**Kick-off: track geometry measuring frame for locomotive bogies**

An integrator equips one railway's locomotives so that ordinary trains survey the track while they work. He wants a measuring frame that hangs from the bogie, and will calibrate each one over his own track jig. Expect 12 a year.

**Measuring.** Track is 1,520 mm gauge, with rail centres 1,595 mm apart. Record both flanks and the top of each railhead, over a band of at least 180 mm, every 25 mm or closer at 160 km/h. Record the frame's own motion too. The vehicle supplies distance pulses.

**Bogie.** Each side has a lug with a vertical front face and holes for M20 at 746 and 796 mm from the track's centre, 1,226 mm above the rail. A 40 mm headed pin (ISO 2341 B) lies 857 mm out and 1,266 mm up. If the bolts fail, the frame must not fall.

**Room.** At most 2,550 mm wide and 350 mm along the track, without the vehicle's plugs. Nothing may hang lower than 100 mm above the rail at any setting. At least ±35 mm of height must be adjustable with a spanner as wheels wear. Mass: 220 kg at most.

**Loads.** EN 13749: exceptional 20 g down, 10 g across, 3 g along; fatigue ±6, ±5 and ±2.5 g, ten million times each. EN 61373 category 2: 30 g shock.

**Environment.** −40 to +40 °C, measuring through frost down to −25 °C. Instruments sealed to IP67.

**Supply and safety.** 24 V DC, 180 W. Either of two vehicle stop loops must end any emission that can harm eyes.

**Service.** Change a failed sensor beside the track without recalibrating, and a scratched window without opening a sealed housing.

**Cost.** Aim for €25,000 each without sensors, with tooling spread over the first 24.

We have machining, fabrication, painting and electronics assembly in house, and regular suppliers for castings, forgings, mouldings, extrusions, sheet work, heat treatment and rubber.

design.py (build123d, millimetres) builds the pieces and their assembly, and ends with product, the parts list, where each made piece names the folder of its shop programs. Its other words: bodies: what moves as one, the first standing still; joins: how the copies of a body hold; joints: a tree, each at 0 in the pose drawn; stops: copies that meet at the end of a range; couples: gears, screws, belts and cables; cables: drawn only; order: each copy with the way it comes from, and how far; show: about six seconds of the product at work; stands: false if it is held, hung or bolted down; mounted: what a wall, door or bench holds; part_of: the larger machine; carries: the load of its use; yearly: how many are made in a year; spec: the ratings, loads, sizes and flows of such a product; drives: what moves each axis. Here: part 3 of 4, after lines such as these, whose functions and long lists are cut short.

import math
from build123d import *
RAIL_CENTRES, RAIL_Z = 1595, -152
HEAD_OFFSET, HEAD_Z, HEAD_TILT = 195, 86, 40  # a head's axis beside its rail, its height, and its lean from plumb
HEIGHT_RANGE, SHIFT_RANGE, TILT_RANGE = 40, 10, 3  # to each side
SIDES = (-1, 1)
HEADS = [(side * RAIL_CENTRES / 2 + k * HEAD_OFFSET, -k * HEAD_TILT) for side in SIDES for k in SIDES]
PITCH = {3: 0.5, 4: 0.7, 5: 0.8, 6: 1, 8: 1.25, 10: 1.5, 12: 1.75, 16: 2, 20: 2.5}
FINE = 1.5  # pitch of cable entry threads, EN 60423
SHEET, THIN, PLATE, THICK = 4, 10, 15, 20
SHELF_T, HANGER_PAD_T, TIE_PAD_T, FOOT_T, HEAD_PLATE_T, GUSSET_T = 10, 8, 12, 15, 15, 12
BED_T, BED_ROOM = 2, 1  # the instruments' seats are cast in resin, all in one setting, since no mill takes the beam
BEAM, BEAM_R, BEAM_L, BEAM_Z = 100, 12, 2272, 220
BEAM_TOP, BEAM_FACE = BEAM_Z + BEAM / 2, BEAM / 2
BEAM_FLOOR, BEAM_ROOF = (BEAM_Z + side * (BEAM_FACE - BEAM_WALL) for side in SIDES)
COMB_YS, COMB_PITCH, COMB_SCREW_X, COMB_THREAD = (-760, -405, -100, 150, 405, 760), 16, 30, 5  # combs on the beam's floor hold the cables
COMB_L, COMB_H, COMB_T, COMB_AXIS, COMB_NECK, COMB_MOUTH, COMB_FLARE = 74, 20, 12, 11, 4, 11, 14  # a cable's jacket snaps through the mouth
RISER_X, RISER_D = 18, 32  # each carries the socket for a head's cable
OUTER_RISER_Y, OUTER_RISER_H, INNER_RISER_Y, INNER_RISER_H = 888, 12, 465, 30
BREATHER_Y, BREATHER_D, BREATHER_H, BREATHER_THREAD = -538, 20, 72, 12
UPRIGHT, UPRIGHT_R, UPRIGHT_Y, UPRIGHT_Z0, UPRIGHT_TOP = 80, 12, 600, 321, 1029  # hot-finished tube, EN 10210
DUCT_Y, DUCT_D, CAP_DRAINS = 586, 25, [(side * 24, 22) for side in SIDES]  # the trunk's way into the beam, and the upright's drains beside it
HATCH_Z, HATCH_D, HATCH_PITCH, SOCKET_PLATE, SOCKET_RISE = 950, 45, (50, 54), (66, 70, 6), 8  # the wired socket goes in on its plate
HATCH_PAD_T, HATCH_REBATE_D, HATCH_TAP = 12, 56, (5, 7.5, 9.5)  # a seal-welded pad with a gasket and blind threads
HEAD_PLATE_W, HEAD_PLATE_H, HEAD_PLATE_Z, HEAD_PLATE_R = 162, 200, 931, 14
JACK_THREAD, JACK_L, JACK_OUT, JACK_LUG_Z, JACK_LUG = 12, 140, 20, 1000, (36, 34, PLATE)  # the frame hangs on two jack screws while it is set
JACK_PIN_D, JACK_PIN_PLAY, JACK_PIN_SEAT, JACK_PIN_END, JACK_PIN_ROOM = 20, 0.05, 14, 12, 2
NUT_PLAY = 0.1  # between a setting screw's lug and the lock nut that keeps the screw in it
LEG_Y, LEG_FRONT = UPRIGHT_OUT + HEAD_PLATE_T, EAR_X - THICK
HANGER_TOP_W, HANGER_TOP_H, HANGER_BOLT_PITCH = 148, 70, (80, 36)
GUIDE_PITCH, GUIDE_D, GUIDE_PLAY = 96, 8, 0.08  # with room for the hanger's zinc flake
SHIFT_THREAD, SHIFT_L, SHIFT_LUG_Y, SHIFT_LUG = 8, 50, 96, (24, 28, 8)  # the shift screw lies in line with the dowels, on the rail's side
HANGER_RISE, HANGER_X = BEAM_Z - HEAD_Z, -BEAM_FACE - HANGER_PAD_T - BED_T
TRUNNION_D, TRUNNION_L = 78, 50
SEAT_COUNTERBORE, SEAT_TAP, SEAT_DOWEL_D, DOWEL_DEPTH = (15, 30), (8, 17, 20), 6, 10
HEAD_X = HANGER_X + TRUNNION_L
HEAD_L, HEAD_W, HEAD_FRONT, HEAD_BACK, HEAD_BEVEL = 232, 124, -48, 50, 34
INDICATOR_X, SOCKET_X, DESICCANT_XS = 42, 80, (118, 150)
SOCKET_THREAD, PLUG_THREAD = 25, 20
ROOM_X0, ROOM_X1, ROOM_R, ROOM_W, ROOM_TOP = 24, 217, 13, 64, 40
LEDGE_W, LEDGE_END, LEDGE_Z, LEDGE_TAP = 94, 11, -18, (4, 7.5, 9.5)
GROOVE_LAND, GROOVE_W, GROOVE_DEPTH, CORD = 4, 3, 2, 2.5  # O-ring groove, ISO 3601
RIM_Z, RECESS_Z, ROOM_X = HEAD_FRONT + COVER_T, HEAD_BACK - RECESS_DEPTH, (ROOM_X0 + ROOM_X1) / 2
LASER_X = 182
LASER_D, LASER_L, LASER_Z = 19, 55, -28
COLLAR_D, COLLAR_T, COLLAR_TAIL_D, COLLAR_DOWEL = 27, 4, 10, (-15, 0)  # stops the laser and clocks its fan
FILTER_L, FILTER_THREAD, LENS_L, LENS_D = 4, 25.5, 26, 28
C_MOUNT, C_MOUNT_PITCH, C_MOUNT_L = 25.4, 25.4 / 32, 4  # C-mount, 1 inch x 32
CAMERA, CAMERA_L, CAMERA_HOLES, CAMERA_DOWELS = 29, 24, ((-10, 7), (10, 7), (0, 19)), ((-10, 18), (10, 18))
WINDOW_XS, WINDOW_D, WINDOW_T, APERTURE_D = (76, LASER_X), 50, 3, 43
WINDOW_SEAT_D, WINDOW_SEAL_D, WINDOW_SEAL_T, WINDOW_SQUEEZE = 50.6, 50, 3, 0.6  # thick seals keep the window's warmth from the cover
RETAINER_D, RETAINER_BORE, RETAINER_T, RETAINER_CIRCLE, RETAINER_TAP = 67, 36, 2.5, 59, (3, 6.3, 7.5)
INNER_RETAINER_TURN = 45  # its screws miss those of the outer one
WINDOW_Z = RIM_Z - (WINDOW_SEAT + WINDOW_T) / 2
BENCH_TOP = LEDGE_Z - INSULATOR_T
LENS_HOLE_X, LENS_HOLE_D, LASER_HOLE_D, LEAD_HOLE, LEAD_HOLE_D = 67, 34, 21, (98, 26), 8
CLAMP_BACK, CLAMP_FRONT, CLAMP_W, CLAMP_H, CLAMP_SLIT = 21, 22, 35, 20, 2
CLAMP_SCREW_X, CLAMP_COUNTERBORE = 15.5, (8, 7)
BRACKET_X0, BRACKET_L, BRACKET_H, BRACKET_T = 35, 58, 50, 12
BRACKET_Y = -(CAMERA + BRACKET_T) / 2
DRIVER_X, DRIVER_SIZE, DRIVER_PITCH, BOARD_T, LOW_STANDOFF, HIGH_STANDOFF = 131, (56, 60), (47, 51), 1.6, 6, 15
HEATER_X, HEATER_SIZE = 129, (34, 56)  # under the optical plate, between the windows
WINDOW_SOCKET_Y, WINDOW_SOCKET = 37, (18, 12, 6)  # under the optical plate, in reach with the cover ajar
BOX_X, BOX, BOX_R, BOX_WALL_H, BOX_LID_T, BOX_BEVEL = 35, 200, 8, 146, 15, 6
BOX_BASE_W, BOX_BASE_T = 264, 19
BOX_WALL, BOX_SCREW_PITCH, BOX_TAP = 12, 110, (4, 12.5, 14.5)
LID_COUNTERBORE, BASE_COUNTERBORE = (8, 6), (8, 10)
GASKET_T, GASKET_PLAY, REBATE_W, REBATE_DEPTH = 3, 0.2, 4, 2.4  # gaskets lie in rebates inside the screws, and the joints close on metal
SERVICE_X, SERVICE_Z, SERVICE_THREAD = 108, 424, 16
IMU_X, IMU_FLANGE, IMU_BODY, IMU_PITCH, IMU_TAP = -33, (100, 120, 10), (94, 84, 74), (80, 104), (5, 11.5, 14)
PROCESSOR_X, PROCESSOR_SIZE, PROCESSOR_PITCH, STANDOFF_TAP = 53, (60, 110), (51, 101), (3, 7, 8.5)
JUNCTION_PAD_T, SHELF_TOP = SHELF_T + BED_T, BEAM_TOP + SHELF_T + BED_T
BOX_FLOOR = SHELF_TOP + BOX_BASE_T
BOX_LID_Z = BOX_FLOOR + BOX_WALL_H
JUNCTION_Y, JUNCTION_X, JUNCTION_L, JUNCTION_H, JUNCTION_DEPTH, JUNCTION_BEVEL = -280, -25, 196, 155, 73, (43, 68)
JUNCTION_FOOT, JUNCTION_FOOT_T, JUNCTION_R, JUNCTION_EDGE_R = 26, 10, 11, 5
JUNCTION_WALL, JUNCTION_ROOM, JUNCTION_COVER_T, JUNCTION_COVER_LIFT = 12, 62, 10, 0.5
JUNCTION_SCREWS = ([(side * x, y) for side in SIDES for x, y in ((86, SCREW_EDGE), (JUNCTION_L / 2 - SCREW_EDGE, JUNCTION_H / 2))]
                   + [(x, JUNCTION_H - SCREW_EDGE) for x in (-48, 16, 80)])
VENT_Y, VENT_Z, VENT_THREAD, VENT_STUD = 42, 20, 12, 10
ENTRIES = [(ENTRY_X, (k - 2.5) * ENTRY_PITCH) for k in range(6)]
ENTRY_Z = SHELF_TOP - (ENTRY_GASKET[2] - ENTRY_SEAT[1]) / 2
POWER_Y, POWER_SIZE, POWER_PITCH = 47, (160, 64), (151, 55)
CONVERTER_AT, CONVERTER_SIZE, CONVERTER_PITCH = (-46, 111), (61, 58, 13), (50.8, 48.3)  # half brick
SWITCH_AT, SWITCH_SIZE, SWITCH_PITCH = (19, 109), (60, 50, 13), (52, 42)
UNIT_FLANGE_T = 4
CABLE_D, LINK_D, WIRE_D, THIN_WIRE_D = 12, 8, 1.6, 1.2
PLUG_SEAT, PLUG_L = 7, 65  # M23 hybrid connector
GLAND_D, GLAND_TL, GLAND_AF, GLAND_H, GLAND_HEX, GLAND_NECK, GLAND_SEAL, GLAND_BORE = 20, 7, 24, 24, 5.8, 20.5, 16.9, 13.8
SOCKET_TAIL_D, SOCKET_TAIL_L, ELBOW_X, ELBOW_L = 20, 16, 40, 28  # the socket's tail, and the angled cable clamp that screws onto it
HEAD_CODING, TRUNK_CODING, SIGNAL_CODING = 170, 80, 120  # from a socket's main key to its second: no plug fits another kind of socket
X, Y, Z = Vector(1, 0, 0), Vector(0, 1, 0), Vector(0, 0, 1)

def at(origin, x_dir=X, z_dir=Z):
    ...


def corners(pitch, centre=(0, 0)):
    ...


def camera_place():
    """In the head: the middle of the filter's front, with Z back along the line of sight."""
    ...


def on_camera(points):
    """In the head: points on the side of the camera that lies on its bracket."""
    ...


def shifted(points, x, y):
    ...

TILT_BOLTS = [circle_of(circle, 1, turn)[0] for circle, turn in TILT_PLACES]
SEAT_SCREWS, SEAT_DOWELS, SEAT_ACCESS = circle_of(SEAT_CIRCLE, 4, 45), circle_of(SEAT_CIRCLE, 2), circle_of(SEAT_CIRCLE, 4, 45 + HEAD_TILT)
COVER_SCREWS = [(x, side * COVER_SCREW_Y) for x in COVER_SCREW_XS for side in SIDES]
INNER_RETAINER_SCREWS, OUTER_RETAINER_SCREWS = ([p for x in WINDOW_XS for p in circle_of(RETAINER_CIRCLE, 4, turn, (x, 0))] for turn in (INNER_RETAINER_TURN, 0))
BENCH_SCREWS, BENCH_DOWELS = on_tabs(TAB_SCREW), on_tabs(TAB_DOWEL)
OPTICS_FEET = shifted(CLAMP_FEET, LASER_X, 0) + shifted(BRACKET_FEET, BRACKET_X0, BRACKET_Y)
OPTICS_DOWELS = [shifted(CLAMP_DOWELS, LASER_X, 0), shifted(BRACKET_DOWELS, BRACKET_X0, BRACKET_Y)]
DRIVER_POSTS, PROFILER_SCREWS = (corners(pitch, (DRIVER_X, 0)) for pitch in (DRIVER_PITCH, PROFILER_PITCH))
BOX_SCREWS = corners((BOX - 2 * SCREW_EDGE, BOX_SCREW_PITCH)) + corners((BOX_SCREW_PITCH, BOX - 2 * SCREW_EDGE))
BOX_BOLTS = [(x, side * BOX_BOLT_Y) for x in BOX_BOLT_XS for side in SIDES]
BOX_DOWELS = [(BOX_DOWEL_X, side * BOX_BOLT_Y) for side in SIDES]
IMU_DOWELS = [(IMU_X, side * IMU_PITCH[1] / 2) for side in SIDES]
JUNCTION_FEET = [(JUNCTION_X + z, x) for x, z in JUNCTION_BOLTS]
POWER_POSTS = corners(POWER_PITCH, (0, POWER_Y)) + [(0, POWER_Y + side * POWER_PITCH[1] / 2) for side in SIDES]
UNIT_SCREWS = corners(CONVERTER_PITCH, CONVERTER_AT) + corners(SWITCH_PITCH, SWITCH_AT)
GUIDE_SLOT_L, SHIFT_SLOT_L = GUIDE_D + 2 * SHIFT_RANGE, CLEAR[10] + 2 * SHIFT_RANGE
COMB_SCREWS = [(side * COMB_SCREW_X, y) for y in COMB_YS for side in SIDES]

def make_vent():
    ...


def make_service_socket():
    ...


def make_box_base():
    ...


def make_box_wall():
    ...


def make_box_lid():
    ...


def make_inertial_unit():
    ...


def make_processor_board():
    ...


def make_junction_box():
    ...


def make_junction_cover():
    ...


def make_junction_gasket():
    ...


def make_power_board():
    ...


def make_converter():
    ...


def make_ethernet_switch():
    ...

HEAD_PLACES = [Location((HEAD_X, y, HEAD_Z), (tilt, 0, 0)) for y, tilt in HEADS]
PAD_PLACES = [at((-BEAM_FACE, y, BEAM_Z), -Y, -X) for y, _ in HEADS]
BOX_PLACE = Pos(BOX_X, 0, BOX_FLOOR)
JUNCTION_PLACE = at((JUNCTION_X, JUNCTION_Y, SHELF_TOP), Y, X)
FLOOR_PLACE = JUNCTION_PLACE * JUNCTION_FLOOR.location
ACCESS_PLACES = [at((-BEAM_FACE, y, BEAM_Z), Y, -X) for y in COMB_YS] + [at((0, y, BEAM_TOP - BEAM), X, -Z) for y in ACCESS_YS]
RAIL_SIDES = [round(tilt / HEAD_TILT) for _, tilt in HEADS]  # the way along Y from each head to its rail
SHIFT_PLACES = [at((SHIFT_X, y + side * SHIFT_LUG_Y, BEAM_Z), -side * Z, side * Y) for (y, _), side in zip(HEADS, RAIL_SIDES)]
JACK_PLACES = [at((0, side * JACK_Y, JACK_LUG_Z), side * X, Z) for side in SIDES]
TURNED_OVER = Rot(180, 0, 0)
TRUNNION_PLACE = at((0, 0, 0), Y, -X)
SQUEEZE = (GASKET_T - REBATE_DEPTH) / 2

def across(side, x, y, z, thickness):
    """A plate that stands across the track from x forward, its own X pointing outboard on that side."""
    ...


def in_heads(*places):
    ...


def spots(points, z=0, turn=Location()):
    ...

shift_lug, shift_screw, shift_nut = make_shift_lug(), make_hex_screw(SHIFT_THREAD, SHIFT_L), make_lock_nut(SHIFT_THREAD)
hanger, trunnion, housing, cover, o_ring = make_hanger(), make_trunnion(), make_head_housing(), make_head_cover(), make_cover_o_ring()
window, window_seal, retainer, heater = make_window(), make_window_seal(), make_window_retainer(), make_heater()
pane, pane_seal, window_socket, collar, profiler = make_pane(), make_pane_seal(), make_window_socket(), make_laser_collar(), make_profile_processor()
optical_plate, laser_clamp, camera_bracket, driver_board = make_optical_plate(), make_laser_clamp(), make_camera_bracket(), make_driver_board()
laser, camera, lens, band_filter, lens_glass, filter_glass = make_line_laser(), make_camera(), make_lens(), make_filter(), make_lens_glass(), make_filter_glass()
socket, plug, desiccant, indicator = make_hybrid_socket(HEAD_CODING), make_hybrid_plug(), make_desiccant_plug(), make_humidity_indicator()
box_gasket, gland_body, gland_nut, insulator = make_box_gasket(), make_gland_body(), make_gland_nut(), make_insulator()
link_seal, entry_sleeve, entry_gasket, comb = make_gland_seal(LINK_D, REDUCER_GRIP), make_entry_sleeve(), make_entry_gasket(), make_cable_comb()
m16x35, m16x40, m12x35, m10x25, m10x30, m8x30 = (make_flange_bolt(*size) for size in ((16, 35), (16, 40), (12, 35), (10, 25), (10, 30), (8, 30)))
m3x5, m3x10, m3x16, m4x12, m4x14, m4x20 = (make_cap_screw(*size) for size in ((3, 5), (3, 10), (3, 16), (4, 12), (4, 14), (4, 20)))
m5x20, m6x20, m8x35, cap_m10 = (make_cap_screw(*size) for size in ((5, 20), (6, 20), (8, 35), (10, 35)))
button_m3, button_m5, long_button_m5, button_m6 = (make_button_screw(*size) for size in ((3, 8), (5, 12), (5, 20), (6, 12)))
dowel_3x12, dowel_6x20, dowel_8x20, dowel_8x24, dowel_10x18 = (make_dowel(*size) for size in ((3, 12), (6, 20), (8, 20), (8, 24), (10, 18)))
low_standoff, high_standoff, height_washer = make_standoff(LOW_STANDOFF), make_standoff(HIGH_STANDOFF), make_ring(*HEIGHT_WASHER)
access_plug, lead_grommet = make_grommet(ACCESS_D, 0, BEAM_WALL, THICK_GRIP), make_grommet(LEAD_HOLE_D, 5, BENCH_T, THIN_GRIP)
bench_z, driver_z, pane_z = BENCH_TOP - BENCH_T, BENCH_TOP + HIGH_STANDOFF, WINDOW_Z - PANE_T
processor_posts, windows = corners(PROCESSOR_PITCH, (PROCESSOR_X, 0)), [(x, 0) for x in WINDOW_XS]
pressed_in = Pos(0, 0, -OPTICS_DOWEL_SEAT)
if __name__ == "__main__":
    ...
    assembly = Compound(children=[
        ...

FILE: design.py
        *[pad * spot * m10x30 for pad in PAD_PLACES for spot in spots(corners(HANGER_BOLT_PITCH), HANGER_PAD_T + BED_T + PLATE)],  # Shift bolt
        *[Pos(0, y, 0) * across(side, HANGER_X - PLATE, 0, HEAD_Z, PLATE) * hanger for (y, _), side in zip(HEADS, RAIL_SIDES)],  # Hanger
        *[place * Pos(0, 0, SHIFT_LUG[2]) * shift_screw for place in SHIFT_PLACES],  # Shift screw
        *[place * Pos(0, 0, -NUT_PLAY) * TURNED_OVER * shift_nut for place in SHIFT_PLACES],  # Shift nut
        *[place * trunnion for place in in_heads(TRUNNION_PLACE)],  # Trunnion
        *[place * m8x30 for place in in_heads(*[TRUNNION_PLACE * spot for spot in spots(TILT_BOLTS, TRUNNION_L + PLATE)])],  # Tilt bolt
        *[place * m8x35 for place in in_heads(*[TRUNNION_PLACE * spot for spot in spots(SEAT_SCREWS, TRUNNION_L - SEAT_COUNTERBORE[1])])],  # Seat screw
        *[place * dowel_6x20 for place in in_heads(*[TRUNNION_PLACE * spot for spot in spots(SEAT_DOWELS, -DOWEL_DEPTH)])],  # Seat dowel
        *[place * housing for place in HEAD_PLACES],  # Head housing
        *[place * cover for place in in_heads(Pos(0, 0, HEAD_FRONT))],  # Head cover
        *[place * o_ring for place in in_heads(Pos(ROOM_X, 0, RIM_Z + GROOVE_DEPTH / 2))],  # Cover O-ring
        *[place * m4x20 for place in in_heads(*spots(COVER_SCREWS, HEAD_FRONT, TURNED_OVER))],  # Cover screw
        *[place * window for place in in_heads(*spots(windows, WINDOW_Z))],  # Window
        *[place * window_seal for place in in_heads(*spots(windows, WINDOW_Z - WINDOW_SEAL_T), *spots(windows, WINDOW_Z + WINDOW_T))],  # Window seal
        *[place * pane for place in in_heads(*spots(windows, pane_z))],  # Pane
        *[place * pane_seal for place in in_heads(*spots(windows, pane_z - WINDOW_SEAL_T))],  # Pane seal
        *[place * retainer for place in in_heads(*spots(windows, RIM_Z, Rot(0, 0, INNER_RETAINER_TURN)), *spots(windows, HEAD_FRONT, TURNED_OVER))],  # Window retainer
        *[place * button_m3 for place in in_heads(*spots(INNER_RETAINER_SCREWS, RIM_Z + RETAINER_T), *spots(OUTER_RETAINER_SCREWS, HEAD_FRONT - RETAINER_T, TURNED_OVER))],  # Retainer screw
        *[place * heater for place in in_heads(Pos(HEATER_X, 0, bench_z) * TURNED_OVER)],  # Heater
        *[place * window_socket for place in in_heads(Pos(HEATER_X, WINDOW_SOCKET_Y, bench_z) * TURNED_OVER)],  # Window socket
        *[place * optical_plate for place in in_heads(Pos(0, 0, bench_z))],  # Optical plate
        *[place * lead_grommet for place in in_heads(Pos(*LEAD_HOLE, BENCH_TOP))],  # Lead grommet
        *[place * insulator for place in in_heads(*spots(BENCH_SCREWS, BENCH_TOP))],  # Insulating washer
        *[place * pressed_in * dowel_3x12 for place in in_heads(*spots(BENCH_DOWELS, LEDGE_Z, TURNED_OVER))],  # Plate dowel
        *[place * m4x14 for place in in_heads(*spots(BENCH_SCREWS, bench_z, TURNED_OVER))],  # Plate screw
        *[place * m4x12 for place in in_heads(*spots(OPTICS_FEET, bench_z, TURNED_OVER))],  # Optics screw
        *[place * laser_clamp for place in in_heads(Pos(LASER_X, 0, BENCH_TOP))],  # Laser clamp
        *[place * pressed_in * dowel_3x12 for place in in_heads(*spots(OPTICS_DOWELS[0], BENCH_TOP, TURNED_OVER), Pos(LASER_X, 0, BENCH_TOP) * Pos(*COLLAR_DOWEL, CLAMP_H))],  # Clamp dowel
        *[place * m4x20 for place in in_heads(at((LASER_X + CLAMP_SCREW_X, CLAMP_W / 2 - CLAMP_COUNTERBORE[1], BENCH_TOP + CLAMP_H / 2), X, Y))],  # Clamp screw
        *[place * laser for place in in_heads(Pos(LASER_X, 0, LASER_Z))],  # Line laser
        *[place * collar for place in in_heads(Pos(LASER_X, 0, BENCH_TOP + CLAMP_H))],  # Laser collar
        *[place * camera_bracket for place in in_heads(Pos(BRACKET_X0, BRACKET_Y, BENCH_TOP))],  # Camera bracket
        *[place * pressed_in * dowel_3x12 for place in in_heads(*spots(OPTICS_DOWELS[1], BENCH_TOP, TURNED_OVER), *[at(p, X, Y) for p in on_camera(CAMERA_DOWELS)])],  # Bracket dowel
        *[place * camera for place in in_heads(camera_place() * Pos(0, 0, FILTER_L + LENS_L))],  # Camera
        *[place * m3x16 for place in in_heads(*[at(p - BRACKET_T * Y, X, -Y) for p in on_camera(CAMERA_HOLES)])],  # Camera screw
        *[place * lens for place in in_heads(camera_place() * Pos(0, 0, FILTER_L))],  # Lens
        *[place * lens_glass for place in in_heads(camera_place() * Pos(0, 0, FILTER_L))],  # Lens glass
        *[place * band_filter for place in in_heads(camera_place())],  # Filter
        *[place * filter_glass for place in in_heads(camera_place())],  # Filter glass
        *[place * profiler for place in in_heads(Pos(DRIVER_X, 0, BENCH_TOP))],  # Profile processor
        *[place * m3x10 for place in in_heads(*spots(PROFILER_SCREWS, BENCH_TOP + UNIT_FLANGE_T))],  # Profile screw
        *[place * driver_board for place in in_heads(Pos(DRIVER_X, 0, driver_z))],  # Driver board
        *[place * high_standoff for place in in_heads(*spots(DRIVER_POSTS, BENCH_TOP))],  # Driver standoff
        *[place * m3x5 for place in in_heads(*spots(DRIVER_POSTS, driver_z + BOARD_T))],  # Driver screw
        *[place * socket for place in in_heads(Pos(SOCKET_X, 0, RECESS_Z))],  # Head socket
        *[place * plug for place in in_heads(Pos(SOCKET_X, 0, RECESS_Z + PLUG_SEAT))],  # Head plug
        *[place * desiccant for place in in_heads(*[Pos(x, 0, RECESS_Z) for x in DESICCANT_XS])],  # Desiccant plug
        *[place * indicator for place in in_heads(Pos(INDICATOR_X, 0, RECESS_Z))],  # Humidity indicator

        Pos(BOX_X, 0, SHELF_TOP) * make_box_base(),  # Box base-1
        *[BOX_PLACE * spot * dowel_8x24 for spot in spots(BOX_DOWELS, BEAM_TOP - BOX_FLOOR)],  # Box dowel
        *[BOX_PLACE * spot * cap_m10 for spot in spots(BOX_BOLTS)],  # Box bolt
        *[Pos(BOX_X, 0, z - SQUEEZE) * box_gasket for z in (BOX_FLOOR, BOX_LID_Z - REBATE_DEPTH)],  # Box gasket
        Pos(BOX_X, 0, BOX_FLOOR) * make_box_wall(),  # Box wall-1
        Pos(BOX_X, 0, BOX_LID_Z) * make_box_lid(),  # Box lid-1
        *[BOX_PLACE * spot * m4x20 for spot in spots(BOX_SCREWS, BASE_COUNTERBORE[1] - BOX_BASE_T, TURNED_OVER)],  # Base screw
        *[Pos(BOX_X, 0, BOX_LID_Z) * spot * m4x20 for spot in spots(BOX_SCREWS, BOX_LID_T - LID_COUNTERBORE[1])],  # Lid screw
        at((SERVICE_X, BOX / 2, SERVICE_Z), X, Y) * make_service_socket(),  # Service socket-1
        BOX_PLACE * Pos(IMU_X, 0, 0) * make_inertial_unit(),  # Inertial unit-1
        *[BOX_PLACE * spot * dowel_6x20 for spot in spots(IMU_DOWELS, -DOWEL_DEPTH)],  # Inertial dowel
        *[BOX_PLACE * spot * m5x20 for spot in spots(corners(IMU_PITCH, (IMU_X, 0)), IMU_FLANGE[2])],  # Inertial screw
        BOX_PLACE * Pos(PROCESSOR_X, 0, LOW_STANDOFF) * make_processor_board(),  # Processor board-1
        *[BOX_PLACE * spot * low_standoff for spot in spots(processor_posts)],  # Processor standoff
        *[BOX_PLACE * spot * m3x5 for spot in spots(processor_posts, LOW_STANDOFF + BOARD_T)],  # Processor screw

        JUNCTION_PLACE * make_junction_box(),  # Junction box-1
        *[spot * entry_sleeve for spot in spots(shifted(ENTRIES, 0, JUNCTION_Y), ENTRY_Z, TURNED_OVER)],  # Entry sleeve
        *[spot * entry_gasket for spot in spots(shifted(ENTRIES, 0, JUNCTION_Y), ENTRY_Z)],  # Entry gasket
        *[spot * m6x20 for spot in spots(shifted(JUNCTION_FEET, 0, JUNCTION_Y), SHELF_TOP + JUNCTION_FOOT_T)],  # Junction bolt
        JUNCTION_PLACE * Pos(0, 0, -SQUEEZE) * make_junction_gasket(),  # Junction gasket-1
        JUNCTION_PLACE * Pos(0, 0, -JUNCTION_COVER_T) * make_junction_cover(),  # Junction cover-1
        *[JUNCTION_PLACE * spot * m4x20 for spot in spots(JUNCTION_SCREWS, -JUNCTION_COVER_T, TURNED_OVER)],  # Junction screw
        JUNCTION_PLACE * at((-JUNCTION_L / 2, VENT_Y, VENT_Z), Y, -X) * make_vent(),  # Vent-1
        FLOOR_PLACE * Pos(*CONVERTER_AT) * make_converter(),  # Converter-1
        FLOOR_PLACE * Pos(*SWITCH_AT) * make_ethernet_switch(),  # Ethernet switch-1
        *[FLOOR_PLACE * spot * m3x10 for spot in spots(UNIT_SCREWS, UNIT_FLANGE_T)],  # Unit screw
        FLOOR_PLACE * Pos(0, POWER_Y, LOW_STANDOFF) * make_power_board(),  # Power board-1
        *[FLOOR_PLACE * spot * low_standoff for spot in spots(POWER_POSTS)],  # Power standoff
        *[FLOOR_PLACE * spot * m3x5 for spot in spots(POWER_POSTS, LOW_STANDOFF + BOARD_T)],  # Power screw
    ])


# Pieces, bodies and joins

BLUE, PALE, BLACK = "#3f74c4 paint", "#c9c7c0 anodised aluminium", "#1b1b1d anodised"
STEEL, ALLOY = "structural steel S355", "aluminium 6061-T6"


def made(material, finish, *names, **more):
    return {name: {"folder": name.lower().replace(" ", "_"), "material": material, "finish": finish, **more} for name in names}


def bought(what, *names, **more):
    return {name: {"bought": what, **more} for name in names}


def thread(male, d, pitch, start, end):
    """Along Z between two heights, or between two points."""
    start, end = ([0, 0, p] if isinstance(p, (int, float)) else list(p) for p in (start, end))
    return {"male": male, "d": d, "pitch": pitch, "from": start, "to": end}


def flange_bolts(m, length, grams, finish, *names):
    return bought(f"hex flange bolt M{m} x {length}, class 10.9, zinc flake, DIN 6921, locking coat DIN 267-28", *names, material="steel, class 10.9", finish=finish, grams=grams,
                  threads=[thread(True, m, PITCH[m], -2 * PITCH[m], -length)])


def standoffs(length, grams, *names):
    return bought(f"male-female hexagon standoff M3 x {length} + 6, 5.5 across flats, brass", *names, material="brass", finish="brass", grams=grams,
                  threads=[thread(True, 3, PITCH[3], -0.75, -6), thread(False, 3, PITCH[3], length, length - min(6, 0.75 * length))])


def copies(name, count, unit=0):
    """The copies of a piece that belong to one side or one head, which has count of them."""
    return [f"{name}-{unit * count + k + 1}" for k in range(count)]


def each(unit, counts):
    return [copy for name, count in counts.items() for copy in copies(name, count, unit)]


GLAND = "brass cable gland M20 x 1.5, cable 7 to 13 mm, IP68"
SOCKET = "circular connector M23 {}, keyed at {} degrees, panel socket M25 x 1.5 with sealing ring, IP67"
HYBRID = "hybrid, 15 A contacts and Ethernet"
PLUG = f"circular cable plug M23 {HYBRID}, keyed at {HEAD_CODING} degrees, straight, IP67"
SOCKET_THREADS, HATCH_THREADS = ([thread(True, SOCKET_THREAD, FINE, 0, -8), other] for other in (thread(True, 23, 1, 20, PLUG_SEAT), thread(True, SOCKET_TAIL_D, 1, -8, -SOCKET_TAIL_L)))
LENS, FILTER = "C-mount lens 12 mm f/2.8, ruggedised, -40 to 85 C", "band-pass filter in a ring M25.5 x 0.5, for its laser's wavelength"
BED = "epoxy casting resin for machine seats, metal-filled, poured in place"
pieces = {
    **made(STEEL, BLUE, "Beam", "Foot pad", "Hanger pad", "Box shelf", "Box bearer", "Stone guard", "Earth lug", "Datum post", "Upright", "Top cap", "Bottom cap",
           "Gusset", "Foot plate", "Head plate", "Tie pad", "Tie bar", "Tie flange", "Bracket leg", "Bracket flange", "Ear plate"),
    **made(STEEL, BLUE, "Hanger", threads=[thread(False, SHIFT_THREAD, PITCH[SHIFT_THREAD], *[(x / 2, HANGER_RISE, PLATE / 2) for x in (HANGER_TOP_W, GUIDE_PITCH + GUIDE_SLOT_L)])]),
    **made("mild steel S235", BLUE, "End cap"),
    **made("stainless steel 304", "stainless steel", "Outer riser", "Inner riser", "Window retainer"),
    **made(ALLOY, PALE, "Trunnion", "Head housing", "Head cover"),
    **made(ALLOY, BLACK, "Optical plate", "Laser clamp", "Camera bracket"),
    **made(ALLOY, BLUE, "Box base", "Box wall", "Box lid", "Junction box", "Junction cover"),
    **made("rubber EPDM", "black rubber", "Box gasket", "Junction gasket", "Entry gasket"),
    **made("foam", "black foam", "End seal"),  # closed-cell EPDM
    **made("silicone", "black rubber", "Window seal"),
    **made("FR4", "green", "Driver board", "Processor board", "Power board"),
    **made(STEEL, BLUE, "Junction pad", "Shift lug", "Foot web", "Socket plate", "Jack lug"),
    **made("stainless steel 304", "stainless steel", "Tie shim"),
    **made("stainless steel 304", "stainless steel", "Jack pin", threads=[thread(False, JACK_THREAD, PITCH[JACK_THREAD], *[(0, side * JACK_PIN_D / 2, PLATE + JACK_OUT) for side in SIDES])]),
    **made(ALLOY, BLACK, "Laser collar"),
    **made("silicone", "black rubber", "Pane seal"),
    **made(STEEL, BLUE, "Far foot pad", "Hatch pad"),
    **made("rubber EPDM", "black rubber", "Hatch gasket"),
    **made("acetal (POM)", "black plastic", "Cable comb"),
    **flange_bolts(16, 35, 106, BLUE, "Foot bolt"),
    **flange_bolts(16, 40, 113, BLUE, "Height bolt"),
    **flange_bolts(10, 25, 30, BLUE, "Tie bolt"),
    **flange_bolts(12, 35, 54, "dark grey paint", "Ear bolt"),
    **flange_bolts(10, 30, 33, "zinc steel", "Shift bolt"),
    **flange_bolts(8, 30, 20, "zinc steel", "Tilt bolt"),
    **flange_bolts(8, 16, 16, "zinc steel", "Earth bolt"),  # takes the vehicle's earth strap
    **bought("ISO4762 M3x5", "Driver screw", "Processor screw", "Power screw", finish="stainless steel"),
    **bought("ISO4762 M3x10", "Unit screw", "Profile screw", finish="stainless steel"),
    **bought("ISO4762 M3x16", "Camera screw", finish="stainless steel"),
    **bought("ISO4762 M4x12", "Optics screw", finish="stainless steel"),
    **bought("ISO4762 M4x14", "Plate screw", finish="stainless steel"),
    **bought("ISO4762 M4x20", "Cover screw", "Clamp screw", "Base screw", "Junction screw", finish="stainless steel"),
    **bought("ISO4762 M4x20", "Lid screw", finish=BLUE),
    **bought("ISO4762 M5x20", "Inertial screw", finish="stainless steel"),
    **bought("ISO4762 M6x20", "Junction bolt", finish=BLUE),
    **bought("ISO4762 M8x35", "Seat screw", finish="stainless steel"),
    **bought("ISO4762 M10x35", "Box bolt", finish=BLUE),
    **bought("ISO7380 M3x8", "Retainer screw", finish="stainless steel"),
    **bought("ISO7380 M5x20", "Comb screw", finish="stainless steel"),
    **bought("ISO7380 M5x12", "Socket screw", finish="stainless steel"),
    **bought("ISO7380 M6x12", "End cap screw", finish=BLUE),
    **bought("ISO4032 M8", "Eye nut", finish="stainless steel"),  # jams the eye bolt in the beam's thread
    **bought("ISO4017 M8x50", "Shift screw", finish="stainless steel"),
    **bought("ISO7040 M8", "Shift nut", finish="stainless steel"),
    **bought("ISO4017 M12x140", "Jack screw", finish="zinc steel"),
    **bought("ISO7040 M12", "Jack nut", finish="zinc steel"),
    **bought("ISO4026 M12x12", "Lifting plug", finish="stainless steel"),  # keeps the lifting thread clean in service
    **bought("heavy washer DIN 7349 M16, 17 x 40 x 6, 300 HV, zinc flake", "Height washer", material="steel", finish=BLUE, grams=48),
    **bought("ISO2338 3x12", "Plate dowel", "Clamp dowel", "Bracket dowel", finish="stainless steel"),
    **bought("ISO2338 6x20", "Seat dowel", "Inertial dowel", finish="stainless steel"),
    **bought("ISO2338 8x20", "Guide dowel", finish="stainless steel"),
    **bought("ISO2338 8x24", "Box dowel", finish="stainless steel"),
    **bought("ISO2338 10x18", "Plumb dowel", finish="stainless steel"),
    **standoffs(LOW_STANDOFF, 1.4, "Power standoff", "Processor standoff"),
    **standoffs(HIGH_STANDOFF, 3.4, "Driver standoff"),
    **bought("eye bolt DIN580 M8, 140 kg, stainless A2", "Eye bolt", material="stainless steel", finish="stainless steel", grams=47, threads=[thread(True, 8, PITCH[8], 0, -13)]),
    **bought(GLAND, "Gland body", material="brass", finish="nickel-plated", grams=28, threads=[thread(True, GLAND_D, FINE, 0, -GLAND_TL)]),
    **bought("reducing seal insert for an M20 gland, for 5 to 9 mm cable", "Link gland seal", material="rubber", finish="black rubber", grams=2.5),
    **bought(GLAND, "Gland nut", material="brass", finish="nickel-plated", grams=18),
    **bought(BED, "Hanger bed", material="resin", finish=BLUE, grams=32),
    **bought(BED, "Shelf bed", material="resin", finish=BLUE, grams=115),
    **bought("blanking plug for a 50 mm hole, 5 mm panel, EPDM", "Access plug", material="rubber EPDM", finish="black rubber", grams=20),
    **bought("polyamide tube 16 x 14, cut to length", "Entry sleeve", material="PA12", finish="black plastic", grams=0.8),
    **bought("rubber grommet for an 8 mm hole, 8 x 5, 6 mm panel", "Lead grommet", material="silicone", finish="black rubber", grams=0.5),
    **bought("glass-epoxy washer 4.5 x 9 x 2", "Insulating washer", material="glass-epoxy laminate", finish="#b8b070 plastic", grams=0.2),
    **bought("bellows grommet for two 25 mm holes, EPDM", "Bellows", material="rubber EPDM", finish="black rubber", grams=35),
    **bought("breather filter M12 x 1.5, sintered stainless", "Breather", material="stainless steel", finish="stainless steel", grams=70, threads=[thread(True, BREATHER_THREAD, FINE, 0, -8)]),
    **bought("pressure vent M12 x 1.5, IP68", "Vent", material="PA6", finish="black plastic", grams=6, threads=[thread(True, VENT_THREAD, FINE, 0, -VENT_STUD)]),
    **bought("desiccant plug M20 x 1.5 with sealing ring", "Desiccant plug", material="aluminium", finish=BLACK, grams=28, threads=[thread(True, PLUG_THREAD, FINE, 0, ROOM_TOP - RECESS_Z)]),
    **bought("humidity indicator plug M20 x 1.5 with sealing ring", "Humidity indicator", material="aluminium", finish=BLACK, grams=30, threads=[thread(True, PLUG_THREAD, FINE, 0, ROOM_TOP - RECESS_Z)]),
    **bought(SOCKET.format(f"{HYBRID}, male", HEAD_CODING), "Head socket", material="brass", finish="#2c2f28 paint", grams=60, threads=SOCKET_THREADS),
    **bought(SOCKET.format(f"{HYBRID}, female", HEAD_CODING), "Riser socket", material="brass", finish="nickel-plated", grams=60, threads=SOCKET_THREADS),
    **bought(SOCKET.format(f"{HYBRID}, male", TRUNK_CODING), "Vehicle socket", material="brass", finish="#2c2f28 paint", grams=60, threads=HATCH_THREADS),
    **bought(SOCKET.format("signal, 17 poles, female", SIGNAL_CODING), "Signal socket", material="brass", finish="#2c2f28 paint", grams=60, threads=HATCH_THREADS),
    **bought("angled cable clamp for an M23 connector, with coupling nut M20 x 1, cable 9 to 14 mm", "Socket clamp", material="brass", finish="nickel-plated", grams=60,
             threads=[thread(False, SOCKET_TAIL_D, 1, -8, -17)]),
    **bought(f"{PLUG}, female", "Head plug", material="brass", finish="#2c2f28 paint", grams=110, threads=[thread(False, 23, 1, 0, 13)]),
    **bought(f"{PLUG}, male", "Riser plug", material="brass", finish="nickel-plated", grams=110, threads=[thread(False, 23, 1, 0, 13)]),
    **bought("circular connector M12 A, 5 pins, panel socket M16 x 1.5 with cap, IP67", "Service socket", material="brass", finish="nickel-plated", grams=35, threads=[thread(True, SERVICE_THREAD, FINE, 0, -BOX_WALL - 3)]),
    **bought("O-ring 180 x 2.5, silicone, laid in its groove", "Cover O-ring", material="silicone", finish="black rubber", grams=3),
    **bought("heated optical window 50 x 3, ITO-coated glass, 24 V 8 W, with 15 C thermostat, thermal fuse and leads", "Window", material="glass", finish="clear", grams=15),
    **bought("protective glass 42 x 4.2, toughened, anti-reflection coated, with a clear cling layer of 0.2 on its back", "Pane", material="glass", finish="clear", grams=14),
    **bought("latching wire-to-wire socket, 4 poles, 3 A", "Window socket", material="PA6", finish="black plastic", grams=1.5),
    **bought("silicone foil heater 24 V 10 W, self-adhesive, with 15 C thermostat and thermal fuse", "Heater", material="silicone", finish="#b5532a plastic", grams=9),
    **bought("line laser module 19 x 55, 5 V 2 W, TTL modulation input to 100 kHz, 45 degree fan, 450 nm on the gauge side and 405 nm on the field side, -40 to 60 C", "Line laser",
             material="aluminium", finish=BLACK, grams=45),
    **bought("remote sensor head of a profile camera, 29 x 29 x 24, C-mount, 2/3 inch, 1.3 megapixels, flat cable, -40 to 85 C, 2 W", "Camera", material="aluminium", finish="dark grey paint", grams=40,
             threads=[thread(False, C_MOUNT, C_MOUNT_PITCH, 0, C_MOUNT_L + 0.5), *[thread(False, 3, PITCH[3], (x, -CAMERA / 2, z), (x, 5 - CAMERA / 2, z)) for x, z in CAMERA_HOLES]]),
    **bought("FPGA module of a profile camera: finds the line in 256 rows 2,000 times a second, sends 82 Mbit/s and the camera's temperature by Gigabit Ethernet, -40 to 85 C, 24 V 5 W", "Profile processor",
             material="aluminium", finish="dark grey paint", grams=35),
    **bought(LENS, "Lens glass", material="glass", finish="clear", grams=15),
    **bought(LENS, "Lens", material="aluminium", finish=BLACK, grams=30,
             threads=[thread(True, C_MOUNT, C_MOUNT_PITCH, LENS_L, LENS_L + C_MOUNT_L), thread(False, FILTER_THREAD, 0.5, 0, 3)]),
    **bought(FILTER, "Filter glass", material="glass", finish="clear", grams=2),
    **bought(FILTER, "Filter", material="aluminium", finish=BLACK, grams=3, threads=[thread(True, FILTER_THREAD, 0.5, FILTER_L, FILTER_L + 2)]),
    **bought("fibre-optic inertial measurement unit, three gyroscopes and three accelerometers, RS-422, -40 to 75 C, 24 V 10 W", "Inertial unit", material="aluminium", finish="#d9661f paint", grams=1500),
    **bought("isolated railway DC/DC converter, half brick, 24 V to 24 V 200 W, EN 50155", "Converter", material="aluminium", finish="black plastic", grams=120),
    **bought("embedded Gigabit Ethernet switch, 5 ports and a supply socket, -40 to 85 C, 24 V 4 W", "Ethernet switch", material="aluminium", finish="dark grey paint", grams=70),
}

UPRIGHT_WELDMENT = {"Upright": 1, "Top cap": 1, "Bottom cap": 1, "Gusset": 1, "Foot web": 1, "Foot plate": 1, "Head plate": 1, "Tie pad": 1, "Hatch pad": 1}
FRAME = {
    "Beam": 1, "Foot pad": 1, "Far foot pad": 1, "Hanger pad": 4, "Shift lug": 4, "Box shelf": 1, "Junction pad": 1, "Box bearer": 2, "Stone guard": 1, "Earth lug": 1, "Earth bolt": 1,
    "Datum post": 2, "End cap": 2, "End seal": 2, "End cap screw": 12, "Eye bolt": 2, "Eye nut": 2, "Outer riser": 2, "Inner riser": 2, "Hanger bed": 4, "Shelf bed": 1,
    "Gland body": 2, "Link gland seal": 2, "Gland nut": 2, "Riser socket": 4, "Riser plug": 4, "Breather": 1,
    "Cable comb": len(COMB_YS), "Comb screw": len(COMB_SCREWS), "Access plug": len(ACCESS_PLACES), "Hatch gasket": 2, "Vehicle socket": 1, "Signal socket": 1,
    **{name: 2 for name in UPRIGHT_WELDMENT}, "Lifting plug": 2, "Foot bolt": 8, "Bellows": 2, "Socket plate": 2, "Socket clamp": 2, "Socket screw": 8,
    "Tie bar": 1, "Tie flange": 2, "Tie shim": 2, "Tie bolt": 8, "Plumb dowel": 4, "Jack pin": 2, "Height washer": 8, "Height bolt": 8,
    "Guide dowel": 8, "Shift bolt": 16, "Box base": 1, "Box dowel": 2, "Box bolt": 4, "Box gasket": 2, "Box wall": 1, "Box lid": 1, "Base screw": 8, "Lid screw": 8,
    "Service socket": 1, "Inertial unit": 1, "Inertial dowel": 2, "Inertial screw": 4, "Processor board": 1, "Processor standoff": 4, "Processor screw": 4,
    "Junction box": 1, "Entry sleeve": 6, "Entry gasket": 6, "Junction bolt": 4, "Junction gasket": 1, "Junction cover": 1, "Junction screw": 7, "Vent": 1, "Converter": 1,
    "Ethernet switch": 1, "Unit screw": 8, "Power board": 1, "Power standoff": 6, "Power screw": 6}
HEAD = {
    "Trunnion": 1, "Tilt bolt": 4, "Seat screw": 4, "Seat dowel": 2, "Head housing": 1, "Head cover": 1, "Cover O-ring": 1, "Cover screw": 8, "Window": 2, "Window seal": 4,
    "Pane": 2, "Pane seal": 2, "Window retainer": 4, "Retainer screw": 16, "Heater": 1, "Window socket": 1, "Optical plate": 1, "Plate dowel": 3, "Plate screw": 3,
    "Optics screw": 4, "Laser clamp": 1, "Clamp dowel": 3, "Clamp screw": 1, "Line laser": 1, "Laser collar": 1, "Camera bracket": 1, "Bracket dowel": 4, "Camera": 1,
    "Camera screw": 3, "Lens": 1, "Lens glass": 1, "Filter": 1, "Filter glass": 1, "Profile processor": 1, "Profile screw": 4, "Driver board": 1, "Driver standoff": 4,
    "Driver screw": 4, "Head socket": 1, "Head plug": 1, "Desiccant plug": 2, "Humidity indicator": 1, "Lead grommet": 1, "Insulating washer": 3}
NUMBERS = range(1, len(HEADS) + 1)


def all_of(name):
    return copies(name, FRAME[name])

# The fatigue loads of EN 13749 are 2.5 g along, 5 g across and 6 g up and down, 10 million times each.
# The bracket's leg and flange are still too thin to bear them all together, and must be thickened before release.
# The welds are MAG fillet welds; those of shelf, pads, caps, posts and risers run all round, and fill the flares at the tubes' corners.
# The foot's web, the bracket's leg and the tie bar's ends are welded through. The toes at gusset, web, foot and hanger pads, head plate and bracket are ground.
# The leg's weld is capped with an 8 mm fillet outside and a 4 mm one inside, and both its ends are ground round
# Beam, uprights, tie bar and brackets are welded and stress-relieved at 580 C with their pads and plates clamped flat in their jigs.
# The stainless risers go on after that heat, by TIG with 309L filler.
# No weldment goes on the mill. The beam is screwed by its two datum posts to one master jig, against whose faces all five beds are cast at once,
# and through whose bushes their dowel holes are reamed. The M10 bolts over a bed take 35 Nm, which keeps it under 15 MPa.
# Beam and uprights are waxed inside after painting.
# Steel faces that bolts clamp are masked from the paint, and keep their zinc silicate primer (friction 0.4, EN 1090-2 class B) or, on the hangers, their zinc flake.
# Every fastening screw goes in with thread locker, which also seals the holes tapped through the beam; it is not listed as a join
joins = [
    *[[copy, "Beam-1", "weld"] for name in ("Foot pad", "Far foot pad", "Hanger pad", "Shift lug", "Box shelf", "Junction pad", "Box bearer", "Stone guard", "Earth lug",
                                            "Datum post", "Outer riser", "Inner riser") for copy in all_of(name)],
    *[[copy, "Box shelf-1", "weld"] for copy in all_of("Box bearer")],
    *[[f"{name}-{n}", f"Upright-{n}", "weld"] for n in (1, 2) for name in ("Top cap", "Bottom cap", "Gusset", "Foot web", "Head plate", "Tie pad", "Hatch pad")],
    *[[f"{a}-{n}", f"{b}-{n}", how] for n in (1, 2) for a, b, how in (
        ("Foot plate", "Gusset", "weld"), ("Foot plate", "Foot web", "weld"), ("Foot web", "Gusset", "weld"), ("Bracket leg", "Bracket flange", "weld"),
        ("Jack lug", "Bracket leg", "weld"), ("Bottom cap", "Foot web", "weld"), ("End seal", "End cap", "glue"))],
    *[[f"Hanger bed-{n}", f"Hanger pad-{n}", "glue"] for n in NUMBERS], ["Shelf bed-1", "Box shelf-1", "glue"],
    *[[copy, "Junction pad-1", "glue"] for copy in all_of("Entry sleeve")],
    *[[copy, "Tie bar-1", "weld"] for copy in all_of("Tie flange")],
    *[[copy, "Box shelf-1", "press"] for copy in all_of("Box dowel")],
    *[[copy, "Box base-1", "press"] for copy in all_of("Inertial dowel")],
    *[[copy, f"Head plate-{n}", "press"] for n in (1, 2) for copy in copies("Plumb dowel", 2, n - 1)],
    *[[copy, f"Hanger pad-{n}", "press"] for n in NUMBERS for copy in copies("Guide dowel", 2, n - 1)],
    *[[copy, f"{seat}-{n}", how] for n in NUMBERS for name, seat, how in (
        ("Seat dowel", "Trunnion", "press"), ("Plate dowel", "Head housing", "press"), ("Clamp dowel", "Laser clamp", "press"), ("Bracket dowel", "Camera bracket", "press"),
        ("Line laser", "Laser clamp", "clamp"), ("Laser collar", "Line laser", "glue"), ("Heater", "Optical plate", "glue"), ("Window socket", "Optical plate", "glue"),
        ("Insulating washer", "Optical plate", "glue")) for copy in copies(name, HEAD[name], n - 1)],
]


def setting_screw(name, body, place, way, m, travel):
    """A screw that turns in its lug; turned about way, it draws its nut against that way."""
    turn = travel * 360 / PITCH[m]
    return {"name": name, "type": "hinge", "on": body, "moves": name, "at": list(place.position), "axis": list(way), "range": [-turn, turn]}


# Each setting is made by hand and held by the friction of all its bolts, of which holds_by names one
# Height and shift are set by screws, which lock themselves; the two jack screws are turned alike. The ends of the slots are the stops.
JACK_LEAD, SHIFT_LEAD = PITCH[JACK_THREAD] / 360, PITCH[SHIFT_THREAD] / 360
joints = [{"name": "height", "type": "slide", "on": "bogie brackets", "moves": "frame", "at": [0, -LEG_Y, HEAD_PLATE_Z], "axis": [0, 0, 1],
           "range": [-HEIGHT_RANGE, HEIGHT_RANGE], "holds_by": ["Height washer-1", "Bracket leg-1"]},
          *[setting_screw(f"jack screw {n}", "bogie brackets", place, -Z, JACK_THREAD, HEIGHT_RANGE) for n, place in enumerate(JACK_PLACES, 1)]]
couples = [{"follows": "height", "drive": "jack screw 1", "ratio": JACK_LEAD, "between": ["Jack pin-1", "Jack screw-1"]},
           {"follows": "jack screw 2", "drive": "height", "ratio": 1 / JACK_LEAD, "between": ["Jack screw-2", "Jack pin-2"]}]
stops = [{"joint": "height", "at": way * HEIGHT_RANGE, "between": [f"Height bolt-{bolt}", "Bracket leg-1"]} for way, bolt in ((-1, 1), (1, 2))]
for n, (head_y, _) in zip(NUMBERS, HEADS):
    hanger_copy, tilt_bolt = f"Hanger-{n}", copies("Tilt bolt", 4, n - 1)[0]
    joints += [
        {"name": f"shift {n}", "type": "slide", "on": "frame", "moves": f"hanger {n}", "at": [HANGER_X, head_y, BEAM_Z], "axis": [0, 1, 0],
         "range": [-SHIFT_RANGE, SHIFT_RANGE], "holds_by": [copies("Shift bolt", 4, n - 1)[0], hanger_copy]},
        setting_screw(f"shift screw {n}", "frame", SHIFT_PLACES[n - 1], -Y, SHIFT_THREAD, SHIFT_RANGE),
        {"name": f"tilt {n}", "type": "hinge", "on": f"hanger {n}", "moves": f"head {n}", "at": [HANGER_X, head_y, HEAD_Z], "axis": [1, 0, 0],
         "range": [-TILT_RANGE, TILT_RANGE], "holds_by": [tilt_bolt, hanger_copy]}]
    couples += [{"follows": f"shift {n}", "drive": f"shift screw {n}", "ratio": SHIFT_LEAD, "between": [hanger_copy, f"Shift screw-{n}"]}]
    stops += [{"joint": f"shift {n}", "at": way * SHIFT_RANGE, "between": [dowel, hanger_copy]} for way, dowel in zip((1, -1), copies("Guide dowel", 2, n - 1))]
    stops += [{"joint": f"tilt {n}", "at": way * TILT_RANGE, "between": [tilt_bolt, hanger_copy]} for way in SIDES]


# Order of assembly


def put(what, way=None, travel=60):
    step = {"put": [what] if isinstance(what, str) else what}
    return step if way is None else {**step, "from": list(way), "travel": travel}


def turned_to(place, way):
    return (place * Pos(*way)).position - place.position


def gland(n, way):
    return [put(f"{name}-{n}", way, 20) for name in ("Gland body", "Link gland seal", "Gland nut")]


def comb_steps(n):
    """The comb goes into the empty beam by the hole behind it, lies on the floor, and is screwed from outside."""
    return [{"put": [f"Cable comb-{n}"], "path": [[0, 0, BEAM_Z - BEAM_FLOOR - COMB_H / 2], [-BEAM, 0, 0]]}, put(copies("Comb screw", 2, n - 1), -Z)]


def head_steps(n):
    back, side, sight = (turned_to(place, way) for place, way in ((HEAD_PLACES[n - 1], Z), (HEAD_PLACES[n - 1], Y), (HEAD_PLACES[n - 1] * camera_place(), -Z)))
    own = {name: copies(name, count, n - 1) for name, count in HEAD.items()}
    return [
        {"group": f"camera {n}", "steps": [
            put(own["Camera bracket"]), put(own["Bracket dowel"][:2], -back), put(own["Bracket dowel"][2:], side), put(own["Camera"], side), put(own["Camera screw"], -side),
            put(own["Lens"] + own["Lens glass"], sight), put(own["Filter"] + own["Filter glass"], sight)]},
        {"group": f"clamp {n}", "steps": [put(own["Laser clamp"]), put(own["Clamp dowel"][:2], -back), put(own["Clamp dowel"][2:], back)]},
        # The optics are lit and aligned on the bench, where every screw is in reach
        {"group": f"optics {n}", "steps": [
            put(own["Optical plate"]), put(own["Lead grommet"] + own["Insulating washer"], back), put(own["Heater"] + own["Window socket"], -back),
            put(f"@clamp {n}", back), put(f"@camera {n}", back, 90), put(own["Optics screw"], -back), put(own["Line laser"], -back, 90),
            put(own["Clamp screw"], side), put(own["Laser collar"], back), put(own["Profile processor"], back, 90), put(own["Profile screw"], back),
            put(own["Driver standoff"], back), put(own["Driver board"], back, 90), put(own["Driver screw"], back)]},
        {"group": f"cover {n}", "steps": [
            put(own["Head cover"]), put(own["Window seal"][:2], back), put(own["Window"], back), put(own["Window seal"][2:], back), put(own["Window retainer"][:2], back),
            put(own["Retainer screw"][:8], back), put(own["Pane"], -back), put(own["Pane seal"], -back), put(own["Window retainer"][2:], -back), put(own["Retainer screw"][8:], -back)]},
        {"group": f"trunnion {n}", "steps": [put(own["Trunnion"]), put(own["Seat dowel"], X)]},
        # The socket's leads are plugged while the optics are still outside, and the windows' while the cover is ajar
        {"group": f"head {n}", "steps": [
            put(own["Head housing"]), put(own["Plate dowel"], -back), put(own["Head socket"] + own["Desiccant plug"] + own["Humidity indicator"], back),
            put(f"@optics {n}", -back, 100), put(own["Plate screw"], -back), put(own["Cover O-ring"], -back), put(f"@cover {n}", -back), put(own["Cover screw"], -back)]},
        put(f"Hanger-{n}", -X), put(copies("Shift bolt", 4, n - 1), -X), put(f"Shift nut-{n}", -X), put(f"Shift screw-{n}", RAIL_SIDES[n - 1] * Y, SHIFT_L + 5),
        put(f"@trunnion {n}", X), put(own["Tilt bolt"], -X), put(f"@head {n}", X, 300), put(own["Seat screw"], -X, 90), put(own["Head plug"], back, 25)]


def upright_steps(n, side):
    out, socket = side * Y, ("Vehicle socket-1", "Signal socket-1")[n - 1]
    return [
        {"group": f"socket {n}", "steps": [put(f"Socket plate-{n}"), put(socket, -X), put(f"Socket clamp-{n}", X)]},
        # The socket is wired on its plate, and its cable goes down the upright ahead of it
        {"group": f"upright {n}", "steps": [
            put(f"Upright-{n}"), put(f"Top cap-{n}", Z), put(f"Bottom cap-{n}", -Z), put(f"Foot web-{n}", -Z), put(f"Head plate-{n}", out), put(f"Tie pad-{n}", -out),
            put(f"Foot plate-{n}", -Z), put(f"Gusset-{n}", out), put(f"Hatch pad-{n}", -X), put(copies("Plumb dowel", 2, n - 1), out), put(f"Lifting plug-{n}", Z),
            put(f"Hatch gasket-{n}", -X), put(f"@socket {n}", -X), put(copies("Socket screw", 4, n - 1), -X)]},
        put(f"Bellows-{n}", Z), put(f"@upright {n}", Z, 150), put(copies("Foot bolt", 4, n - 1), Z),
        put(f"Eye bolt-{n}", Z), {"put": [f"Eye nut-{n}"], "path": [[0, 0, -15], [0, side * 60, 0]]}]


def bracket_steps(n, side):
    out = side * Y
    return [
        {"group": f"bracket {n}", "steps": [
            put(f"Bracket leg-{n}"), put(f"Bracket flange-{n}", X), put(f"Jack lug-{n}", out),
            put(f"Ear plate-{n}", X), put(copies("Ear bolt", 6, n - 1), -X, 35)]},
        put(f"Jack pin-{n}", out), put(f"@bracket {n}", out), put(copies("Height washer", 4, n - 1), out), put(copies("Height bolt", 4, n - 1), out), put(f"Jack nut-{n}", out),
        put(f"Jack screw-{n}", Z, JACK_L + 5)]


def end_cap_steps(n, side):
    return [{"group": f"end cap {n}", "steps": [put(f"End cap-{n}"), put(f"End seal-{n}", -side * Y)]}, put(f"@end cap {n}", side * Y, 70)]


order = [
    put("Beam-1"), put(all_of("Datum post") + ["Foot pad-1", "Far foot pad-1", "Box shelf-1", "Junction pad-1"], Z), put(all_of("Hanger pad") + all_of("Shift lug"), -X),
    put(all_of("Box bearer"), X, 100), put(["Stone guard-1", "Earth lug-1"], X, 100), put(all_of("Outer riser") + all_of("Inner riser"), Z),
    {"put": all_of("Hanger bed") + ["Shelf bed-1"], "in_place": "poured"},
    put("Earth bolt-1", X), put(all_of("Guide dowel"), -X), put(all_of("Box dowel") + all_of("Entry sleeve") + ["Breather-1"], Z),
    *[step for n in range(len(COMB_YS)) for step in comb_steps(n + 1)],
    # Each riser's socket is screwed in wired, while the other end of its cable is still free
    put(all_of("Riser socket"), Z),
    *upright_steps(1, -1), *upright_steps(2, 1),
    # Draw wires pull the six cables along the beam and up through the junction pad. They lie on the combs, and are pressed in through the holes behind these.
    # Rings and box go down over their crimped contacts, which then click into their plugs.
    put(all_of("Entry gasket"), Z),
    {"group": "junction box", "steps": [
        put("Junction box-1"), put("Vent-1", -Y), put(["Converter-1", "Ethernet switch-1"], -X, 80), put(all_of("Unit screw"), -X, 80),
        put(all_of("Power standoff"), -X, 80), put("Power board-1", -X, 80), put(all_of("Power screw"), -X, 80)]},
    put("@junction box", Z, 220), put(all_of("Junction bolt"), Z, 30), *gland(1, Y),
    put(all_of("Access plug")[:len(COMB_YS)], -X), put(all_of("Access plug")[len(COMB_YS):], -Z),
    {"group": "central box", "steps": [
        put("Box base-1"), put(all_of("Inertial dowel"), Z), put("Inertial unit-1", Z), put(all_of("Inertial screw"), Z, 90), put(all_of("Processor standoff"), Z),
        put("Processor board-1", Z, 90), put(all_of("Processor screw"), Z), put("Box gasket-1", Z, 90), put("Box wall-1", Z, 100), put(all_of("Base screw"), -Z), *gland(2, -Y)]},
    put("@central box", Z, 220), put(all_of("Box bolt"), Z, 40), put("Service socket-1", Y),
    {"group": "tie bar", "steps": [put("Tie bar-1"), put("Tie flange-1", -Y), put("Tie flange-2", Y)]},
    put("@tie bar", Z, 120), put(all_of("Tie shim"), Z, 120), put(copies("Tie bolt", 4, 0), Y), put(copies("Tie bolt", 4, 1), -Y),
    *bracket_steps(1, -1), *bracket_steps(2, 1),
    *[step for n in NUMBERS for step in head_steps(n)], put(all_of("Riser plug"), Z, 25),
    put("Box gasket-2", Z), put("Box lid-1", Z), put(all_of("Lid screw"), Z),
    put("Junction gasket-1", -X), put("Junction cover-1", -X), put(all_of("Junction screw"), -X),
    *end_cap_steps(1, -1), *end_cap_steps(2, 1), put(all_of("End cap screw")[:6], -X), put(all_of("End cap screw")[6:], X),
]

# Cables. The frame has no motor, brake or fan. Its rails and loads:
#   vehicle 24 V, 7.5 A (10.7 A at 16.8 V): vehicle socket, trunk, power board J5, 15 A fuse, converter
#   isolated 24 V, 6.8 A: converter, power board; a 2 A fuse and a head cable to each head (camera 7 W, heater 10 W, windows 16 W),
#     the switch (4 W), the odometer (1 W), and the link cable to the processor board (2 W) and the inertial unit (10 W)
#   laser 24 V, 0.4 A: from the isolated rail through two force-guided relays in series, and a 0.25 A fuse to each head, whose driver board makes 5 V
#   two stop loops (key switch, stop buttons and speed contact on the vehicle): signal socket, signal cable, one relay coil each
#   the relays' check contacts, and the emission lamp's line with a 0.125 A fuse: signal cable, back to the vehicle's stop unit
#   odometer, with its supply and ground: signal cable, power board, link cable, processor board; the trigger goes back the same way to all four heads
#   inertial data, RS-485: processor board, link cable, power board, trunk
#   Ethernet: profile processor, head cable, switch, trunk
# The trunk's and the signal cable's sockets differ in keys and contacts; their plugs are the vehicle's.
# A head cable has a plug at each end, and is changed by hand; from the riser's socket on, the wiring lies sheltered in the beam.


def cable(d, body, place, *points, finish="black rubber"):
    """Through points (x, y, z, direction) of one place."""
    return {"d": d, "finish": finish, "through": [[body, list((place * Pos(*p[:3])).position), list(turned_to(place, Vector(p[3]).normalized()))] for p in points]}


BEND = 55  # radius of the thick cables' bends
LANES = {"inner": COMB_PITCH, "outer": -COMB_PITCH, "vehicle": 0}  # x of each cable's seat in the combs
JACKET_END = JUNCTION_WALL + 2  # above the junction box's base


def through_beam(side, x, y, lane):
    """Down into the beam at x and y, along a lane through the combs, and up into the junction box."""
    lane_x, z, inward = LANES[lane], BEAM_FLOOR + COMB_AXIS, -side * Y
    entry_x, entry_y = shifted(ENTRIES, 0, JUNCTION_Y)[::-side][list(LANES).index(lane)]
    return [(x, side * y, z + BEND, -Z), (lane_x, side * (y - BEND), z, inward), (lane_x, entry_y + side * BEND, z, inward),
            (entry_x, entry_y, z + BEND, Z), (entry_x, entry_y, SHELF_TOP + JACKET_END, Z)]


def riser_cable(y, height):
    side, lane = round(math.copysign(1, y)), "outer" if abs(y) == OUTER_RISER_Y else "inner"
    return cable(CABLE_D, "frame", Location(), (RISER_X, y, BEAM_TOP + height - SOCKET_TAIL_L, -Z), *through_beam(side, RISER_X, abs(y), lane))


def head_cable(n):
    head_y, place = HEADS[n - 1][0], HEAD_PLACES[n - 1]
    side, x = round(math.copysign(1, head_y)), HEAD_X + SOCKET_X
    if abs(head_y) > RAIL_CENTRES / 2:
        y, top, drop = OUTER_RISER_Y, BEAM_TOP + OUTER_RISER_H + PLUG_SEAT + PLUG_L, 1108
        rise = [(x, side * drop, BEAM_TOP + 20, Z)]
    else:
        y, top, drop = INNER_RISER_Y, BEAM_TOP + INNER_RISER_H + PLUG_SEAT + PLUG_L, 380
        rise = [(x, side * 440, BEAM_TOP + 6, (0, -side * 0.7, 0.7))]
    span = Vector(RISER_X - x, side * (y - drop), 0)
    arch = [(x, side * drop, top, Z), ((x + RISER_X) / 2, side * (y + drop) / 2, top + span.length / 2, span), (RISER_X, side * y, top, -Z)]
    route = cable(CABLE_D, "frame", Location(), *rise, *arch, finish="#26282c rubber")
    route["through"][:0] = cable(CABLE_D, f"head {n}", place, (SOCKET_X, 0, RECESS_Z + PLUG_SEAT + PLUG_L, Z))["through"]
    return route


def vehicle_cable(side):
    clamp = (ELBOW_X - SOCKET_PLATE[2] - HATCH_PAD_T - UPRIGHT / 2, side * UPRIGHT_Y, HATCH_Z + SOCKET_RISE - ELBOW_L, -Z)
    return cable(CABLE_D, "frame", Location(), clamp, (0, side * DUCT_Y, UPRIGHT_Z0 + BEND, -Z), *through_beam(side, 0, DUCT_Y, "vehicle"))
